We sell spare parts and gripper tooling to firms that build packaging lines, and they keep asking for a bellows vacuum suction cup for filled food bags and pouches. It screws into the robot's G1/4 female port: thread 10 mm deep, flat seat 22 mm across with open space around it. Vacuum is 60 kPa below atmosphere. One cup has to carry a 0.6 kg bag with 1 g of upward acceleration on top of its weight, and I want a factor of two on that. It should also take 12 N sideways at the mouth once the bag is drawn up. Bags arrive wrinkled, at different heights and never level, so I need at least 12 mm of travel and 10 degrees of lean each way.

Hanging straight, it must stay within 46 mm across, because cups sit side by side, and within 60 mm from the port face to the mouth. Keep it under 30 g. The film mustn't choke the suction, and the air way should nowhere be tighter than a 5 mm bore. Crumbs must stay out of the ejector. Whatever touches the bag must be food grade, and I don't want small hardware that can work loose over food. The mouth wears first, so it has to be replaceable without scrapping the rest. We'd also like to put flat cups on the same mounting end later.

Plan on 20,000 a year. It's a mid-priced wear part: cost matters, but a dropped bag costs the customer more. We have a general machine shop with sawing, turning, milling and sheet metal work, and regular suppliers for plastic and rubber moulding, castings, springs, seals, filters and surface treatment. It's used indoors at room temperature and gets wiped down.

---

**What the bag asks for**

The lift sets the mouth. A 0.6 kg bag at 2 g in total pulls 0.6 × 9.81 × 2 = 11.8 N, and the factor of two makes that 23.5 N. At 60 kPa this takes 392 mm², a circle of 22.4 mm. I count only the throat, since the flare outside it may lie on a wrinkle. A throat of 23.6 mm has 437 mm² and holds 26 N. I take that 26 N as the working load for the whole stack, though a smooth bag that seals right out to the rim could resist a harder pull.

Travel and height set the number of folds. A fold about 5 mm deep from root to crest, with a pitch of 8.8 mm, should close by about 5 mm. Two folds give 10 mm, short of the 12 asked for. Three give 15 mm and a cup 52.5 mm high from port face to rim. A fourth would make the cup 61.3 mm high and pass the 60 mm limit. So it's three.

**Why the cup is not one moulding**

A single moulding would be the cheapest to assemble, but it has one hardness throughout. The rim must curl into wrinkles, which calls for something like 50 Shore A. The folds must spring back and keep their shape under vacuum, which calls for a firmer rubber. The mouth also wears first. So the lip is a separate silicone piece, food grade, and the bellows is a thermoplastic elastomer (TPE) of 87 Shore A.

I could still run the bellows straight down onto the metal fitting. The mould rules that out. The core inside the crests is 32.4 mm across, and a neck that grips an 11 mm spigot would have to stretch threefold to leave it. A mouth of 22.4 mm bore stretches by 45%, which air pressure can manage. So a separate support joins the wide mouth to the narrow spigot, and flat cups can later go on the same support. Six low ribs on its floor end 0.2 mm below the spigot's tip, so those cups will have to hold the film off the tip themselves.

**The folds**

The wall is 0.8 mm, and this is the dimension to watch, because bending stiffness goes with its cube: 0.9 mm would be 42% stiffer. I estimate 10 to 13 N to close the folds. Vacuum acts on roughly the mean of crest and root, 28.1 mm at mid-wall, so 620 mm² × 0.06 MPa = 37 N. That leaves 24 to 27 N to lift with, against 11.8 N needed. Apart from the two end ones, the flanks stand at 34 degrees, and a bead round each crest brings the outside to 34.6 mm. At full closure the roots stack between the bellows' shoulder and the lip's hook, and that stack is the stop.

For a lean of 10 degrees, one side at the crests closes by 17.3 × tan 10° = 3 mm, or 1 mm a fold.

**Keeping the film out of the air way**

Thin film drawn into an open throat seals it, and the rest of the mouth stops pulling. Eleven cleats on the flare hold the film up, with their tops 1.1 mm below the rim so that the rim seals first. Below them sits an acetal retainer with a 20.2 mm disc. Its four slots open about 17 mm² and its four small windows 15 mm², 32 mm² together. The hub is sunk 1.4 mm, so film lying on the pads doesn't cover the windows. Air then enters only by the slots' outer ends, and these set the slots' width. At 2.1 mm the ends would open 17 mm², less than the 19.6 mm² of a 5 mm bore. The slots are therefore 2.5 mm wide, 2.55 mm at half depth with the draft, and their ends open 4 × 2.55 × 2 = 20.4 mm².

The retainer has a second job. The lip is held by a sleeve that passes through the bellows' last root and hooks behind it. Soft silicone alone could fold inward and slip out under a heavy bag. The retainer's tube, 15.8 mm outside in a 15.4 mm bore, backs the sleeve from within, and a catch all round it hooks behind the sleeve's end. With the folds fully closed, the tube still stops 3 mm short of the spigot.

**Joints without hardware**

Support, bellows, lip and retainer all snap on, so there are no screws, clamps or glue over the food. The support stretches over a 12.4 mm barb on the spigot and seals with a rounded rib in its bore, which the 11.2 mm shank stretches by about 12%.

The bellows' mouth plugs into the support, not over it. After being blown off its core the mouth may stay a little wide, and in a plug that only tightens the fit. The sleeve is 25.4 mm in a 24 mm bead. The bead is 1.2 mm high in a gap of 1.0 mm between barb and shoulder, so the shoulder is drawn down without play. I estimate that mouth, lip and retainer each hold 65 N or more dry; the support's hold on the spigot is still to be measured. Samples get pulled to 50 N, about twice the working load.

**The fitting**

It is aluminium 6061-T6, black anodised. Its volume is about 3.5 cm³, which is 9 g; in brass it would be 30 g and use up the whole mass limit. It is turned from 22 mm hexagon bar. Both hexagon faces are bevelled from a 21.8 mm circle, so the seating face stays on the 22 mm port seat. The threaded end is 9 mm long, relief included, for the 10 mm port. A bought 14 × 2 nitrile O-ring lies in a face groove 1.55 mm deep and is squeezed 22%. The groove is milled and passes 0.57 mm outside the thread.

With the lip and retainer off, a 6 mm hexagon key also fits from inside, for when cups stand too close for a spanner. The socket is broached into an undercut, so chips break free instead of staying in the air way. Beyond it the passage is 5.5 mm, or 23.8 mm², too narrow for the key to reach the filter. The filter is a bought domed strainer of 200 micron stainless mesh, pressed into the thread end.

**Making the pieces**

At 20,000 a year moulds pay for all four soft and plastic pieces. The support is injection moulded without a split, so no seam crosses a seal. Its bead strips off the core over a 30 degree back once the ring outside it has drawn away. The bellows is injection moulded in a split cavity. The lip is compression moulded in silicone and post-cured, with the parting behind the rim and off the sealing face. The retainer is injection moulded with two slides for its tube; blades in the cavity form its slots.

**Assembly and service**

Strainer and O-ring go into the fitting, then the support snaps over the spigot. Separately, jaws hold the bellows under its flange while the lip and then the retainer are pressed in, at about 30 N each. Hook and catch can be checked through the open mouth. The same jaws then push this cup onto the support; the folds close, and their stacked roots press the mouth home with an estimated 50 to 60 N. Water or alcohol is the only lubricant.

To change a lip, wet the mouth joint and pull the cup off the support. Then push the retainer out from behind and draw the lip. It's stiff work, because the same hooks keep the lip on in use.

**Check against the brief**

- Lift, 0.6 kg at 2 g with a factor of two: met at the mouth by calculation, 26 N against 23.5 N. The margin is thin and assumes the full 60 kPa. The snap joints that carry it are to be tested.
- Side load of 12 N: to be tested. With the full 26 N pressing, it needs a friction coefficient of 0.46, and more when the bag's weight takes part of that force: 0.6 with 0.6 kg hanging still. If film slips at that, the throat must be wider. Whether 12 N tips the closed folds open has to be worked out too.
- Travel of 12 mm: 15 mm expected, to be tested on moulded folds.
- Lean of 10 degrees: 15 expected with the folds open, to be tested. Lean shrinks as they close.
- Width and height: met, 41 mm and 52.5 mm.
- Mass: about 22 g estimated, under 30 g; to be weighed.
- Air way of a 5 mm bore (19.6 mm²): met in the fitting's passage, 23.8 mm², but not shown in the retainer. Film flat on the pads still leaves 20.4 mm² at the slots' outer ends, but film can sag into the slots, and 0.1 mm of sag leaves only 19.4 mm². The slots must be wider before release, and this is to be tested with real bags. The strainer should have about 20 mm² open, with almost no margin, and the first crumbs use that up. It must be changed for one with more open area, which is to be tested, and it will need cleaning.
- Film choking and crumbs: to be tested with real bags.
- Food grade: met for the lip by its silicone grade. The retainer also touches film, so its acetal is ordered in a food-contact grade.
- No loose hardware: to be tested. There are no screws or clamps, but the retainer is a small hard piece over the food, held only by its snap, so it has to pass the pull test.
- Indoor use and wiping down: not shown. The 65 N is for dry joints, and water is what frees them, so samples must be pulled wet as well. A joint that slips below 50 N needs a deeper hook or barb.
- Replaceable mouth: possible in this layout; the effort is to be tested.
- Flat cups on the same mount: the support can carry them, but the cups are still to be designed, and must keep film off the spigot's tip.
- G1/4 port: met.
- Cost: not costed.

The trade-off I accept is sideways guidance. Open folds have none and lean at under 2 N by my estimate, so a bag that hangs far below the lip will swing. The robot should let the folds close before it moves sideways fast. A low-hanging bag can still pry them open, so how hard the robot may accelerate sideways is to be tested.

design.py (build123d, millimetres) builds the pieces and their assembly, and ends with product, the parts list, where each made piece names the folder of its shop programs. Its other words: bodies: what moves as one, the first standing still; joins: how the copies of a body hold; joints: a tree, each at 0 in the pose drawn; holds_by: the pair that keeps a setting, or hand, or load; order: each copy with the way it comes from, and how far; show: about six seconds of the product at work; stands: false if it is held, hung or bolted down; mounted: what a wall, door or bench holds; flexes: a piece that bends as the hinge; part_of: the larger machine; carries: the load of its use; yearly: how many are made in a year; spec: the ratings, loads, sizes and flows of such a product; turn: leaves its place by turning; drives: what moves each axis; tools: tool points with their payload.

FILE: design.py
"""Modular three-fold bellows suction cup with a 41 mm bag lip and a G1/4 male fitting, standing lip up."""
from math import cos, hypot, radians, sin, tan

from build123d import *


LEAD_IN = 0.3
CORNER_R, EDGE_R = 0.2, 0.5
DRAFT = 1.5  # degrees
GRIP = 0.2  # a side, of rubber on the spigot and on the retainer's tube
LATCH_PLAY = 0.2  # behind the barb and the retainer's catch, so that they snap home within the moulds' tolerance

# Fitting; heights from the tip of the thread
THREAD_D, THREAD_PITCH = 13.157, 1.337  # G1/4 male, ISO 228 class A
THREAD_L, THREAD_CHAMFER = 9, 1
RELIEF_D, RELIEF_W = 11.2, 2.1
HEX_AF, HEX_H, HEX_CORNER_R = 22, 6, 0.4
HEX_FACE_D, HEX_BEVEL = 21.8, 25  # both faces are bevelled from this circle, at so many degrees
HEX_TURN = 23  # degrees, as screwed into the port
SEAL_BORE, SEAL_CORD = 14, 2  # O-ring
GLAND_D, GLAND_W, GLAND_DEPTH = 14.3, 2.6, 1.55  # the port's face squeezes the ring 22%, and it fills 78% of this groove
PILOT_D, PILOT_L = 13, 2.3
SHANK_D, SPIGOT_L, SPIGOT_TIP_D = 11.2, 8, 10.2
BARB_D, BARB_AT, BARB_LAND = 12.4, 6.2, 0.3
SOCKET_AF, SOCKET_L, SOCKET_SINK_D = 6.1, 8, 7.5  # takes a 6 mm hexagon key (ISO 2936) while the lip is off
SOCKET_DRILL, SOCKET_DRILL_L = 6.2, 9  # ends in a flat ledge that stops the key
UNDERCUT_D, UNDERCUT_W = 7.3, 1.5  # wider than the socket's corners: the broach runs out here, and its chips fall free of the air way
PASSAGE_D = 5.5  # narrower than the key, which so cannot reach the filter
CHAMBER_D, CHAMBER_L, DRILL_POINT = 7.5, 6, 140  # room for the filter's dome
MESH_SEAT_D, MESH_SEAT_L = 8.5, 2.5
SHOULDER_Z = THREAD_L + HEX_H
FITTING_H = SHOULDER_Z + SPIGOT_L

# Mesh filter; heights from the outer face of its rim
MESH_PRESS = 0.09  # on the diameter; the thin skirt gives, and the seat sees about 30 MPa
MESH_RIM_H, MESH_BORE = 1.8, 7
MESH_SKIRT, MESH_CRIMP = 0.2, 0.5  # the rim is a cup of foil, folded over the weave
MESH_RISE, MESH_WIRE = 2.2, 0.2
MESH_PITCH, MESH_CELLS = 0.95, 7

# Support; heights from the end of its neck
NECK_D, NECK_H, NECK_BLEND = 19.4, 4, 1
SKIRT_D, SKIRT_AT, SKIRT_EDGE = 31, 7.2, 1.7
SUPPORT_H, TOP_D = 10, 29.6  # the bellows' shoulder lies flat here; slides can't form a lap down to the skirt's edge
BEAD_BORE, BEAD_H, BEAD_LEAD = 24, 1.2, 0.7  # an inward bead, which grips the bellows' mouth
BEAD_BACK = 30  # degrees off square: it slides off polished steel, and locks on dry rubber
GROOVE_D = 27.6  # behind the bead, for the mouth's barb
DISH_D, DISH_AT = 25, 7.2
WELL_D, WELL_FLOOR_D = 18.4, 16  # round the spigot's barb
SEAL_RIB, SEAL_RIB_W, SEAL_RIB_AT, SEAL_RIB_R = 0.5, 1.8, 4.2, 0.8  # in the bore; the spigot stretches it 12%
RIBS, RIB_W, RIB_H, RIB_FROM_D, RIB_TO_D = 6, 1.1, 1.8, 13.6, 19
FLOOR_AT = BARB_AT - LATCH_PLAY

# Bellows; heights from the face of its shoulder
BELLOWS_H = 27.2
FOLDS, FOLD_PITCH, FIRST_CREST_AT, CREST_D = 3, 8.8, 2.6, 34
FOLD_WALL = 0.8
FOLD_BEND = 0.9  # radius in the middle of the wall
FOLD_ANGLE, FIRST_ANGLE, LAST_ANGLE = 34, 68, 15  # degrees: the flanks, and the two outermost ones
BAND_D, BAND_R = 34.6, 0.5
SHOULDER_R = 0.8
SHOULDER_WALL, SHOULDER_DISH, SHOULDER_BLEND = 1.5, 10, 0.4  # the stiff ring over the mouth, dished by so many degrees
MOUTH_BORE, MOUTH_L = 22.4, 2.5  # a sleeve that plugs into the support, so that stretch left from the mould's core only tightens the fit
MOUTH_GRIP = 0.7  # a side, in the bead's bore; both rings are drawn free, and both give
MOUTH_CLAMP = 0.2  # the bead is so much higher than the gap between barb and shoulder
MOUTH_BARB, MOUTH_BARB_BACK, MOUTH_BARB_LAND = 0.9, 15, 0.3
ROOT_D, ROOT_TOP = 24.6, 24.2
ROOT_BORE, ROOT_LEAD_R = 19.4, 1.2
FLANGE_D, FLANGE_EDGE = 30, 1.9
FLANGE_LAND, FLANGE_DISH = 3, 2.4  # the funnel that leads the lip's hook in
STROKE = 15  # here the two roots lie stacked between the bellows' shoulder and the lip's hook
SWING = 15  # degrees each way

# Lip; heights from the face of the bellows' flange
LIP_D, LIP_H, LIP_EDGE = 41, 9.3, 0.5
FLARE_MID_D, FLARE_MID_AT, FLARE_MID_WALL = 31, 7.4, 0.9
FLARE_ROOT_D, FLARE_ROOT_AT = 27.6, 5.6
THROAT_D, THROAT_AT, THROAT_FOOT_D = 23.6, 5.5, 23
WAIST_D, WAIST_FROM, WAIST_TO, WAIST_BLEND = 26.6, 2.5, 4.8, 0.8
COLLAR_D, COLLAR_LAP, COLLAR_CROWN = 31, 0.6, 0.2
LEDGE_AT, LEDGE_ANGLE = 2.2, 8  # the retainer's seat
SLEEVE_BORE, SLEEVE_L = 15.4, 8.2
SLEEVE_GRIP = 0.3  # a side, in the last root; the retainer's tube backs the sleeve and adds its own grip
SLEEVE_LEAD, SLEEVE_LEAD_L = 0.6, 2.2  # the bore flares, so that the retainer's catch doesn't drag the sleeve along
HOOK_D, HOOK_LAND = 22.8, 0.8  # too stout to fold back between root and tube
CLEATS, CLEAT_TURN = 11, 1
CLEAT_FROM_D, CLEAT_LEAN, CLEAT_SUNK = 23.8, 0.2, 0.3
CLEAT_TOP, CLEAT_BACK, CLEAT_HEEL_R, CLEAT_BACK_R = 8.2, 45, 0.7, 1.5
CLEAT_W, CLEAT_TOP_W = 1.7, 1.3
NUB_ROWS = [(15.6, 1.1, 6.8, 7.3), (15.9, 1.1, 7.1, 8.1), (17, 1.8, 7.7, 8.2)]  # radius, width, foot, top

# Retainer; heights from the lower edge of its disc
DISC_D, DISC_H, PAD_EDGE_R, PAD_CORNER_R = 20.2, 2, 0.4, 0.6
SLOTS, SLOT_W, SLOT_TURN = 4, 2.5, 73  # with film flat on the pads, the slots' outer ends still open 20.4 mm2
SLOT_PHASE = 45  # degrees from the middle of a pad, where the gate is
RECESS_D, RECESS_FLOOR_D, RECESS_DEPTH = 8.8, 8.2, 1.4
HUB_D = 9.2
HUB_H, HUB_FOOT_D = 2, 9.6
WINDOW_D, CROSS_W = 7.2, 2.1
TUBE_WALL, TUBE_END_WALL = 1.5, 0.8  # a closed ring, which bears the sleeve's pressure and leaves the hub unloaded
CATCH, CATCH_L, CATCH_LAND = 0.6, 2.8, 0.4
TUBE_R = SLEEVE_BORE / 2 + GRIP
CATCH_AT = -LEDGE_AT - SLEEVE_L - LATCH_PLAY
TUBE_END = CATCH_AT - CATCH_L
HUB_TOP = DISC_H - RECESS_DEPTH
HUB_BOTTOM = HUB_TOP - HUB_H

# Where the modules sit
BELLOWS_Z = SHOULDER_Z + SUPPORT_H
LIP_Z = BELLOWS_Z + BELLOWS_H
RETAINER_Z = LIP_Z + LEDGE_AT
RIM_Z = LIP_Z + LIP_H
PIVOT_Z = BELLOWS_Z + FIRST_CREST_AT + FOLD_PITCH


def slope(degrees):
    return tan(radians(degrees))


def section(*corners, plane=Plane.XZ):
    """A section through corners (r, z); a third number rounds that corner."""
    with BuildSketch() as sketch:
        Polygon(*[corner[:2] for corner in corners], align=None)
        for r, z, radius in (corner for corner in corners if len(corner) == 3):
            fillet(sketch.vertices().sort_by_distance((r, z, 0))[0], radius)
    return plane * sketch.sketch


def make_fitting():
    beyond_corners = HEX_AF * 0.6
    bevel = (beyond_corners - HEX_FACE_D / 2) * slope(HEX_BEVEL)
    thread_end, key_stop = THREAD_L - RELIEF_W, FITTING_H - SOCKET_DRILL_L
    step, barb = SHOULDER_Z + PILOT_L, SHOULDER_Z + BARB_AT
    with BuildPart() as fitting:
        with BuildSketch() as bar:
            RegularPolygon(HEX_AF / 2, 6, major_radius=False)
            fillet(bar.vertices(), HEX_CORNER_R)
        extrude(amount=FITTING_H)
        # Thread, relief, bevelled hexagon, pilot, shank and barb
        revolve(section(
            (0, 0), (THREAD_D / 2 - THREAD_CHAMFER, 0), (THREAD_D / 2, THREAD_CHAMFER),
            (THREAD_D / 2, thread_end), (RELIEF_D / 2, thread_end), (RELIEF_D / 2, THREAD_L),
            (HEX_FACE_D / 2, THREAD_L), (beyond_corners, THREAD_L + bevel), (beyond_corners, SHOULDER_Z - bevel), (HEX_FACE_D / 2, SHOULDER_Z),
            (PILOT_D / 2, SHOULDER_Z, CORNER_R), (PILOT_D / 2, step - LEAD_IN), (PILOT_D / 2 - LEAD_IN, step),
            (SHANK_D / 2, step), (SHANK_D / 2, barb), (BARB_D / 2, barb), (BARB_D / 2, barb + BARB_LAND),
            (SPIGOT_TIP_D / 2, FITTING_H), (0, FITTING_H)), Axis.Z, mode=Mode.INTERSECT)
        # Face groove of the O-ring
        with BuildSketch(Plane.XY.offset(THREAD_L)):
            Circle(GLAND_D / 2 + GLAND_W)
            Circle(GLAND_D / 2, mode=Mode.SUBTRACT)
        extrude(amount=GLAND_DEPTH, mode=Mode.SUBTRACT)
        # Filter seat and chamber, air passage, the key's ledge, and the socket's pilot hole with its undercut and countersink
        revolve(section(
            (0, 0), (MESH_SEAT_D / 2 + LEAD_IN, 0), (MESH_SEAT_D / 2, LEAD_IN), (MESH_SEAT_D / 2, MESH_SEAT_L, CORNER_R),
            (CHAMBER_D / 2, MESH_SEAT_L), (CHAMBER_D / 2, CHAMBER_L), (PASSAGE_D / 2, CHAMBER_L + (CHAMBER_D - PASSAGE_D) / 2 / slope(DRILL_POINT / 2)),
            (PASSAGE_D / 2, key_stop), (UNDERCUT_D / 2, key_stop), (UNDERCUT_D / 2, key_stop + UNDERCUT_W),
            (SOCKET_DRILL / 2, key_stop + UNDERCUT_W), (SOCKET_DRILL / 2, FITTING_H - (SOCKET_SINK_D - SOCKET_DRILL) / 2),
            (SOCKET_SINK_D / 2, FITTING_H), (0, FITTING_H)), Axis.Z, mode=Mode.SUBTRACT)
        # Key socket
        with BuildSketch(Plane.XY.offset(FITTING_H - SOCKET_L)):
            RegularPolygon(SOCKET_AF / 2, 6, major_radius=False)
        extrude(amount=SOCKET_L, mode=Mode.SUBTRACT)
    return fitting.part


def make_o_ring():
    with BuildPart() as ring:
        Torus((SEAL_BORE + SEAL_CORD) / 2, SEAL_CORD / 2)
    return ring.part


def make_mesh_filter():
    rim, foot, top = (MESH_SEAT_D + MESH_PRESS) / 2, MESH_BORE / 2, MESH_RIM_H + MESH_RISE
    with BuildPart() as mesh:
        # Woven dome
        with BuildSketch(Plane.XZ):
            with BuildLine():
                outer = TangentArc((0, top), (foot + MESH_WIRE, MESH_RIM_H), tangent=(1, 0))
                inner = TangentArc((0, top - MESH_WIRE), (foot, MESH_RIM_H), tangent=(1, 0))
                Line(outer @ 0, inner @ 0)
                Line(outer @ 1, inner @ 1)
            make_face()
        revolve(axis=Axis.Z)
        with BuildSketch():
            with GridLocations(MESH_PITCH, MESH_PITCH, MESH_CELLS, MESH_CELLS):
                Rectangle(MESH_PITCH - MESH_WIRE, MESH_PITCH - MESH_WIRE)
            Circle(foot - MESH_WIRE / 2, mode=Mode.INTERSECT)
        extrude(amount=top, mode=Mode.SUBTRACT)
        # Crimped rim
        revolve(section((rim - MESH_SKIRT, 0), (rim, 0), (rim, MESH_RIM_H, LEAD_IN + CORNER_R), (foot, MESH_RIM_H),
                        (foot, MESH_RIM_H - MESH_CRIMP), (rim - MESH_SKIRT, MESH_RIM_H - MESH_CRIMP)), Axis.Z)
    return mesh.part


def make_support():
    bore, pilot, mouth = SHANK_D / 2 - GRIP, PILOT_D / 2, 2 * LEAD_IN
    bead, bead_at = BEAD_BORE / 2, SUPPORT_H - BEAD_H
    groove_at = bead_at - (GROOVE_D - BEAD_BORE) / 2 * slope(BEAD_BACK)
    with BuildPart() as support:
        # Neck, skirt, bead, groove, dish and stepped bore
        revolve(section(
            (pilot + mouth, 0), (NECK_D / 2, 0, EDGE_R), (NECK_D / 2 + NECK_H * slope(DRAFT), NECK_H, NECK_BLEND),
            (SKIRT_D / 2, SKIRT_AT, EDGE_R), (SKIRT_D / 2, SKIRT_AT + SKIRT_EDGE, EDGE_R), (TOP_D / 2, SUPPORT_H, EDGE_R),
            (bead + BEAD_LEAD, SUPPORT_H, LEAD_IN), (bead, SUPPORT_H - BEAD_LEAD, EDGE_R), (bead, bead_at, LEAD_IN),
            (GROOVE_D / 2, groove_at, CORNER_R), (DISH_D / 2, DISH_AT, EDGE_R), (WELL_D / 2, DISH_AT, EDGE_R), (WELL_FLOOR_D / 2, FLOOR_AT, EDGE_R),
            (bore + (FLOOR_AT - SEAL_RIB_AT) * slope(DRAFT), FLOOR_AT),
            (bore, SEAL_RIB_AT + SEAL_RIB_W / 2), (bore - SEAL_RIB, SEAL_RIB_AT, SEAL_RIB_R), (bore, SEAL_RIB_AT - SEAL_RIB_W / 2),
            (bore, PILOT_L + mouth), (bore + mouth, PILOT_L),
            (pilot, PILOT_L), (pilot + PILOT_L * slope(DRAFT), LEAD_IN)), Axis.Z)
        # Ribs, rooted in the floor of the well
        with BuildSketch(Plane.XY.offset(FLOOR_AT - EDGE_R)):
            with PolarLocations((RIB_FROM_D + RIB_TO_D) / 4, RIBS):
                SlotOverall((RIB_TO_D - RIB_FROM_D) / 2, RIB_W)
        extrude(amount=RIB_H + EDGE_R, taper=DRAFT)
    return support.part


def crest_corner(z, under, over):
    """Where the two flanks of a fold would meet, in the middle of its wall."""
    reach, way = FOLD_BEND / sin(radians(under + over) / 2), radians(under - over) / 2
    return CREST_D / 2 - FOLD_WALL / 2 - FOLD_BEND + reach * cos(way), z + reach * sin(way)


CREST_HEIGHTS = [FIRST_CREST_AT + k * FOLD_PITCH for k in range(FOLDS)]
LAST_CORNER = crest_corner(CREST_HEIGHTS[-1], FOLD_ANGLE, LAST_ANGLE)


def last_flank(r, side=0):
    """Height of the last flank at radius r: side -1 inside, 1 outside."""
    return LAST_CORNER[1] + (LAST_CORNER[0] - r) * slope(LAST_ANGLE) + side * FOLD_WALL / 2 / cos(radians(LAST_ANGLE))


HOOK_SEAT_AT = last_flank(HOOK_D / 2, -1)


def fold_corners():
    """The middle of the bellows' wall, from the shoulder to the last root."""
    first = crest_corner(CREST_HEIGHTS[0], FIRST_ANGLE, FOLD_ANGLE)
    middle = crest_corner(CREST_HEIGHTS[1], FOLD_ANGLE, FOLD_ANGLE)
    root = middle[0] - FOLD_PITCH / 2 / slope(FOLD_ANGLE)
    start = first[0] - (first[1] + FOLD_WALL) / slope(FIRST_ANGLE)
    end = (ROOT_D + ROOT_BORE) / 4
    return [(start, -FOLD_WALL), first, (root, CREST_HEIGHTS[0] + FOLD_PITCH / 2),
            middle, (root, CREST_HEIGHTS[1] + FOLD_PITCH / 2), LAST_CORNER, (end, last_flank(end))]


def make_bellows():
    mouth, sleeve = MOUTH_BORE / 2, BEAD_BORE / 2 + MOUTH_GRIP
    bore, root, flange = ROOT_BORE / 2, ROOT_D / 2, FLANGE_D / 2
    barb_at = MOUTH_CLAMP - BEAD_H
    barb_edge = barb_at - MOUTH_BARB * slope(MOUTH_BARB_BACK)
    foot = fold_corners()[0][0] + FOLD_WALL / slope(FIRST_ANGLE)  # where the first flank stands on the shoulder's face
    dish_at = SHOULDER_WALL + (foot - sleeve) * slope(SHOULDER_DISH)
    dish_edge = foot + dish_at / slope(FIRST_ANGLE)
    # Shoulder, and the barbed mouth that plugs into the support
    mouth_ring = section(
        (mouth, SHOULDER_WALL - (sleeve - mouth) * slope(SHOULDER_DISH), EDGE_R), (mouth, -MOUTH_L, LEAD_IN), (BEAD_BORE / 2, -MOUTH_L, EDGE_R),
        (sleeve + MOUTH_BARB, barb_edge - MOUTH_BARB_LAND, CORNER_R), (sleeve + MOUTH_BARB, barb_edge), (sleeve, barb_at, CORNER_R), (sleeve, 0, CORNER_R),
        (foot, 0), (dish_edge, SHOULDER_WALL + (dish_edge - sleeve) * slope(SHOULDER_DISH)), plane=Plane.XY)
    # Thick last root with a square seat for the lip's hook, and the flange that carries the lip
    end_ring = section(
        (bore, HOOK_SEAT_AT, LEAD_IN), (HOOK_D / 2, HOOK_SEAT_AT), (root, last_flank(root)), (root, ROOT_TOP, EDGE_R),
        (flange, BELLOWS_H - FLANGE_EDGE, EDGE_R), (flange, BELLOWS_H, CORNER_R), (flange - FLANGE_LAND, BELLOWS_H),
        (bore, BELLOWS_H - FLANGE_DISH, ROOT_LEAD_R), plane=Plane.XY)
    with BuildPart() as bellows:
        with BuildSketch(Plane.XZ) as wall:
            # Three folds of even wall, each with a band round its crest
            with BuildLine():
                FilletPolyline(*fold_corners(), radius=FOLD_BEND)
                offset(amount=FOLD_WALL / 2)
            make_face()
            Rectangle(CREST_D, MOUTH_L, align=(Align.MIN, Align.MAX), mode=Mode.SUBTRACT)
            with Locations(*[(BAND_D / 2 - BAND_R, z) for z in CREST_HEIGHTS]):
                Circle(BAND_R)
            add(mouth_ring)
            add(end_ring)
            # Blends at the shoulder, outside and inside, and at the foot of the last root
            for r, z, radius in ((foot + FOLD_WALL, 0, SHOULDER_R), (dish_edge - FOLD_WALL / 2, dish_at, SHOULDER_BLEND), (root, last_flank(root, 1), EDGE_R)):
                fillet(wall.vertices().sort_by_distance((r, z, 0))[0], radius)
        revolve(axis=Axis.Z)
    return bellows.part


def ledge(r):
    """Height of the retainer's conical seat at radius r, above the lower edge of its disc."""
    return (r - DISC_D / 2) * slope(LEDGE_ANGLE)


def cleat_tooth():
    """The tall part of a cleat, at the edge of the throat, rounded all over; its foot is sunk in the flare."""
    heel, foot = CLEAT_FROM_D / 2, THROAT_AT - CLEAT_SUNK
    toe, toe_at = FLARE_MID_D / 2 + CLEAT_SUNK, FLARE_MID_AT - CLEAT_SUNK
    side = section((heel, foot), (toe + (toe_at - foot) / slope(CLEAT_BACK), foot),
                   (toe - (CLEAT_TOP - toe_at) / slope(CLEAT_BACK), CLEAT_TOP, CLEAT_BACK_R), (heel + CLEAT_LEAN, CLEAT_TOP, CLEAT_HEEL_R))
    end = section((-CLEAT_W / 2, foot), (CLEAT_W / 2, foot), (CLEAT_TOP_W / 2, CLEAT_TOP), (-CLEAT_TOP_W / 2, CLEAT_TOP), plane=Plane.YZ)
    under_flare = section((heel, foot), (toe, toe_at), (LIP_D / 2, toe_at), (LIP_D / 2, foot))
    with BuildPart() as tooth:
        extrude(side, amount=CLEAT_W, both=True)
        extrude(end, amount=LIP_D / 2, both=True, mode=Mode.INTERSECT)
        cheeks = tooth.faces().sort_by(Axis.Y)
        fillet([edge for cheek in (cheeks[0], cheeks[-1]) for edge in cheek.edges().sort_by(Axis.Z)[1:]], EDGE_R)
        extrude(under_flare, amount=CLEAT_W, both=True, mode=Mode.SUBTRACT)
    return tooth.part


def cleat_nub():
    """The low part of a cleat, which widens outward and runs out into the flare."""
    with BuildPart() as nub:
        for r, width, foot, top in NUB_ROWS:
            with BuildSketch(Plane.YZ.offset(r)):
                with Locations((0, (foot + top) / 2)):
                    RectangleRounded(width, top - foot, CORNER_R)
        loft(ruled=True)
    return nub.part


def make_lip():
    sleeve, bore, mouth = ROOT_BORE / 2 + SLEEVE_GRIP, SLEEVE_BORE / 2, SLEEVE_BORE / 2 + SLEEVE_LEAD
    hook_at, mouth_at = HOOK_SEAT_AT - BELLOWS_H, LEDGE_AT + ledge(mouth)
    funnel = FLANGE_D / 2 - FLANGE_LAND
    funnel_end = -FLANGE_DISH * (funnel - sleeve) / (funnel - ROOT_BORE / 2)
    tooth, nub = cleat_tooth(), cleat_nub()
    with BuildPart() as lip:
        with BuildSketch(Plane.XZ) as wall:
            with BuildLine():
                # Flare, which thins toward the rim so that it curls into the bag: sealing face, rim and back
                face = ThreePointArc((THROAT_D / 2, THROAT_AT), (FLARE_MID_D / 2, FLARE_MID_AT), (LIP_D / 2, LIP_H))
                rim = Line(face @ 1, (LIP_D / 2, LIP_H - LIP_EDGE))
                back = ThreePointArc(rim @ 1, (FLARE_MID_D / 2, FLARE_MID_AT - FLARE_MID_WALL), (FLARE_ROOT_D / 2, FLARE_ROOT_AT))
                blend = TangentArc(back @ 1, (WAIST_D / 2, WAIST_TO), tangent=back % 1)
                # Waist, and the collar that laps over the flange
                waist = Line(blend @ 1, (WAIST_D / 2, WAIST_FROM))
                collar = SagittaArc(waist @ 1, (COLLAR_D / 2, -CORNER_R), COLLAR_CROWN)
                # Sleeve with its hook, bore and ledge
                Polyline(collar @ 1, (COLLAR_D / 2, -COLLAR_LAP), (FLANGE_D / 2, -COLLAR_LAP), (FLANGE_D / 2, 0), (funnel, 0),
                         (sleeve, funnel_end), (sleeve, hook_at),
                         (HOOK_D / 2, hook_at), (HOOK_D / 2, hook_at - HOOK_LAND), (ROOT_BORE / 2 - LEAD_IN, -SLEEVE_L),
                         (bore, -SLEEVE_L), (bore, mouth_at - SLEEVE_LEAD_L), (mouth, mouth_at),
                         (THROAT_FOOT_D / 2, LEDGE_AT + ledge(THROAT_FOOT_D / 2)), face @ 0)
            make_face()
            # Blends at the foot of the waist, at the throat's floor and at the root of the hook
            for r, z, radius in ((WAIST_D / 2, WAIST_FROM, WAIST_BLEND), (THROAT_FOOT_D / 2, LEDGE_AT, EDGE_R), (sleeve, hook_at, LEAD_IN)):
                fillet(wall.vertices().sort_by_distance((r, z, 0))[0], radius)
        revolve(axis=Axis.Z)
        # Cleats hold the film off the flare, so that air passes between them
        with PolarLocations(0, CLEATS):
            add(tooth)
            add(nub)
    return lip.part


def retainer_section():
    """Disc, sunk hub, and the tube with its catch, which backs up the lip's sleeve."""
    nose = SLEEVE_BORE / 2 - LEAD_IN
    return section(
        (0, HUB_TOP), (RECESS_FLOOR_D / 2, HUB_TOP, EDGE_R), (RECESS_D / 2, DISC_H),
        (DISC_D / 2 - DISC_H * slope(DRAFT), DISC_H), (DISC_D / 2, 0), (TUBE_R, ledge(TUBE_R), EDGE_R),
        (TUBE_R, CATCH_AT + CATCH * slope(LEDGE_ANGLE), CORNER_R), (TUBE_R + CATCH, CATCH_AT), (TUBE_R + CATCH, CATCH_AT - CATCH_LAND),
        (nose, TUBE_END, CORNER_R), (nose - TUBE_END_WALL, TUBE_END), (TUBE_R - TUBE_WALL, 0, EDGE_R),
        (HUB_FOOT_D / 2, HUB_BOTTOM, EDGE_R), (0, HUB_BOTTOM))


def retainer_slots():
    """The four slots, from the hub outward; they go no deeper than the hub."""
    top, floor = (SLOT_W / 2 + z * slope(DRAFT) for z in (DISC_H, HUB_BOTTOM))
    with BuildPart() as slots:
        for k in range(SLOTS):
            across = Plane.YZ.rotated((0, 0, SLOT_PHASE + k * 360 / SLOTS)).offset(HUB_D / 2)
            slot = section((-top, DISC_H), (-floor, HUB_BOTTOM, EDGE_R), (floor, HUB_BOTTOM, EDGE_R), (top, DISC_H), plane=across)
            extrude(slot, amount=DISC_D / 2, dir=across.z_dir)
    return slots.part


def make_retainer():
    top, floor = (SLOT_W / 2 + z * slope(DRAFT) for z in (DISC_H, HUB_TOP))
    slots = retainer_slots()
    with BuildPart() as retainer:
        revolve(retainer_section(), Axis.Z)
        # Slots part the disc into pads; over the hub they are grooves
        add(slots, mode=Mode.SUBTRACT)
        for k in range(SLOTS):
            across = Plane.YZ.rotated((0, 0, SLOT_PHASE + k * 360 / SLOTS))
            groove = section((-top, DISC_H), (-floor, HUB_TOP), (floor, HUB_TOP), (top, DISC_H), plane=across)
            extrude(groove, amount=HUB_D / 2, dir=across.z_dir, mode=Mode.SUBTRACT)
        # Rounded corners and edges spare the film
        upright = [edge for edge in retainer.edges() if edge.bounding_box().size.Z > DISC_H / 2 and abs(edge.center().Y) > SLOT_W]
        fillet([edge for edge in upright if hypot(edge.center().X, edge.center().Y) > DISC_D / 2 - LEAD_IN], PAD_CORNER_R)
        fillet(retainer.edges().group_by(Axis.Z)[-1], PAD_EDGE_R)
        # Four windows between the arms of the cross
        with BuildSketch(Plane.XY.offset(HUB_BOTTOM)) as windows:
            Circle(WINDOW_D / 2)
            for turn in (SLOT_PHASE, -SLOT_PHASE):
                Rectangle(HUB_D, CROSS_W, rotation=turn, mode=Mode.SUBTRACT)
            fillet(windows.vertices(), CORNER_R)
        extrude(amount=HUB_H, mode=Mode.SUBTRACT)
    return retainer.part


if __name__ == "__main__":
    assembly = Compound(children=[
        Location((0, 0, 0), (0, 0, HEX_TURN)) * make_fitting(),  # Fitting-1
        Location((0, 0, THREAD_L + GLAND_DEPTH - SEAL_CORD / 2)) * make_o_ring(),  # O-ring-1
        Location((0, 0, MESH_SEAT_L - MESH_RIM_H)) * make_mesh_filter(),  # Mesh filter-1
        Location((0, 0, SHOULDER_Z)) * make_support(),  # Support-1
        Location((0, 0, BELLOWS_Z)) * make_bellows(),  # Bellows-1
        Location((0, 0, LIP_Z), (0, 0, CLEAT_TURN)) * make_lip(),  # Lip-1
        Location((0, 0, RETAINER_Z), (0, 0, SLOT_TURN - SLOT_PHASE)) * make_retainer(),  # Retainer-1
    ])

# The cup is passive: no motor, board or cable. The machine's ejector draws the air out through the fitting.
# The air way is 32 mm2 through the retainer's slots and windows, 24 mm2 in the fitting and 20 mm2 in the mesh.
# At -60 kPa the throat (437 mm2) holds 26 N. The folds take 10 to 13 N to close, and lift 25 N until they meet; 0.6 kg at 2 g asks 12 N.
# The bellows' mouth seals twice, without play: its barb bears on the bead with 15 to 30 N all round, and draws the shoulder down with 10 N, to which vacuum adds over 20 N.
# The last root presses the lip's sleeve onto the retainer's tube with 40 N all round, which is under 2 MPa in the acetal.
# Dry and vented, mouth, lip and retainer each hold 65 N of pull or more; samples are pulled to 50 N.
product = {
    "name": "Three-fold bellows suction cup with 41 mm bag lip, G1/4 male",
    "yearly": 20000,
    "pieces": {
        "Fitting": {"folder": "fitting", "material": "aluminium 6061-T6", "finish": "black anodised"},
        "O-ring": {"bought": f"ORING {SEAL_BORE}x{SEAL_CORD}", "material": "rubber NBR", "finish": "black rubber"},
        "Mesh filter": {"bought": "domed mesh strainer 8.5 mm, 200 micron", "material": "stainless steel 304", "finish": "stainless steel", "grams": 0.15},
        "Support": {"folder": "support", "material": "TPE", "finish": "#86d62c translucent plastic"},  # 80 to 87 Shore A
        "Bellows": {"folder": "bellows", "material": "TPE", "finish": "#9ce63e translucent plastic"},  # 87 Shore A
        "Lip": {"folder": "lip", "material": "silicone", "finish": "#2a7fff translucent plastic"},  # 50 Shore A, food grade, post-cured
        "Retainer": {"folder": "retainer", "material": "acetal (POM)", "finish": "white plastic"},  # food-contact grade
    },
    "bodies": {"mount": ["Fitting-1", "O-ring-1", "Mesh filter-1", "Support-1", "Bellows-1"], "head": ["Lip-1", "Retainer-1"]},
    # The O-ring is only stretched onto its groove's inner flank
    # The snap joints are wetted with water or alcohol to go together, and none is glued.
    "joins": [["O-ring-1", "Fitting-1", "press"], ["Mesh filter-1", "Fitting-1", "press"], ["Support-1", "Fitting-1", "snap"],
              ["Bellows-1", "Support-1", "snap"], ["Lip-1", "Bellows-1", "snap"], ["Retainer-1", "Lip-1", "snap"]],
    "joints": [{"name": "folds", "type": "turn-slide", "on": "mount", "moves": "head", "at": [0, 0, PIVOT_Z], "axis": [0, 0, -1], "about": [0, 1, 0],
                "range": {"slide": [0, STROKE], "turn": [-SWING, SWING]}, "flexes": "Bellows-1", "holds_by": "load"}],
    "drives": [],
    "tools": [{"on": "Lip-1", "at": [0, 0, RIM_Z], "payload_kg": 0.6}],
    # Lip and retainer go in with 30 N while a gripper's jaws lie under the bellows' flange, and hook and catch are checked through the open mouth.
    # The same jaws then close the folds, and their stacked roots press the mouth home with 50 to 60 N, until the shoulder lies on the support.
    "order": [{"put": ["Fitting-1"]},
              {"put": ["Mesh filter-1"], "from": [0, 0, -1], "travel": 8},
              {"put": ["O-ring-1"], "from": [0, 0, -1], "travel": 14},
              {"put": ["Support-1"], "from": [0, 0, 1], "travel": 12},
              {"group": "cup", "steps": [{"put": ["Bellows-1"]},
                                         {"put": ["Lip-1"], "from": [0, 0, 1], "travel": 12},
                                         {"put": ["Retainer-1"], "from": [0, 0, 1], "travel": 24}]},
              {"put": ["@cup"], "from": [0, 0, 1], "travel": 8}],
    "show": [{"move": {"folds.slide": 3, "folds.turn": SWING}, "seconds": 1},
             {"move": {"folds.turn": -SWING}, "seconds": 1.4},
             {"move": {"folds.slide": STROKE, "folds.turn": 0}, "seconds": 1.2},
             {"move": {"folds.slide": STROKE}, "seconds": 1.2},
             {"move": {"folds.slide": 0}, "seconds": 1}],
    # In use the lip points down, and the bag pulls it away from the fitting.
    "carries": [{"on": ["Lip-1"], "newtons": 26, "way": [0, 0, 1]}],
    "stands": False,
    "mounted": ["Fitting-1"],
    "part_of": "packaging robot",
    "spec": {"size": [LIP_D, LIP_D, RIM_Z],
             "grams": 22,
             "mates": [["Fitting-1", "G1/4"]],
             # The side load is that at which the lip slips, with the folds sucked shut; open folds have no guide, and only tilt
             "loads": [{"on": "Lip-1", "newtons": 12, "way": [1, 0, 0], "at": [0, 0, RIM_Z]}],
             "flows": [{"of": "air", "bar": -0.6, "in": [0, 0, RIM_Z - 2], "out": [0, 0, 0.5], "bore": 5}]},
}
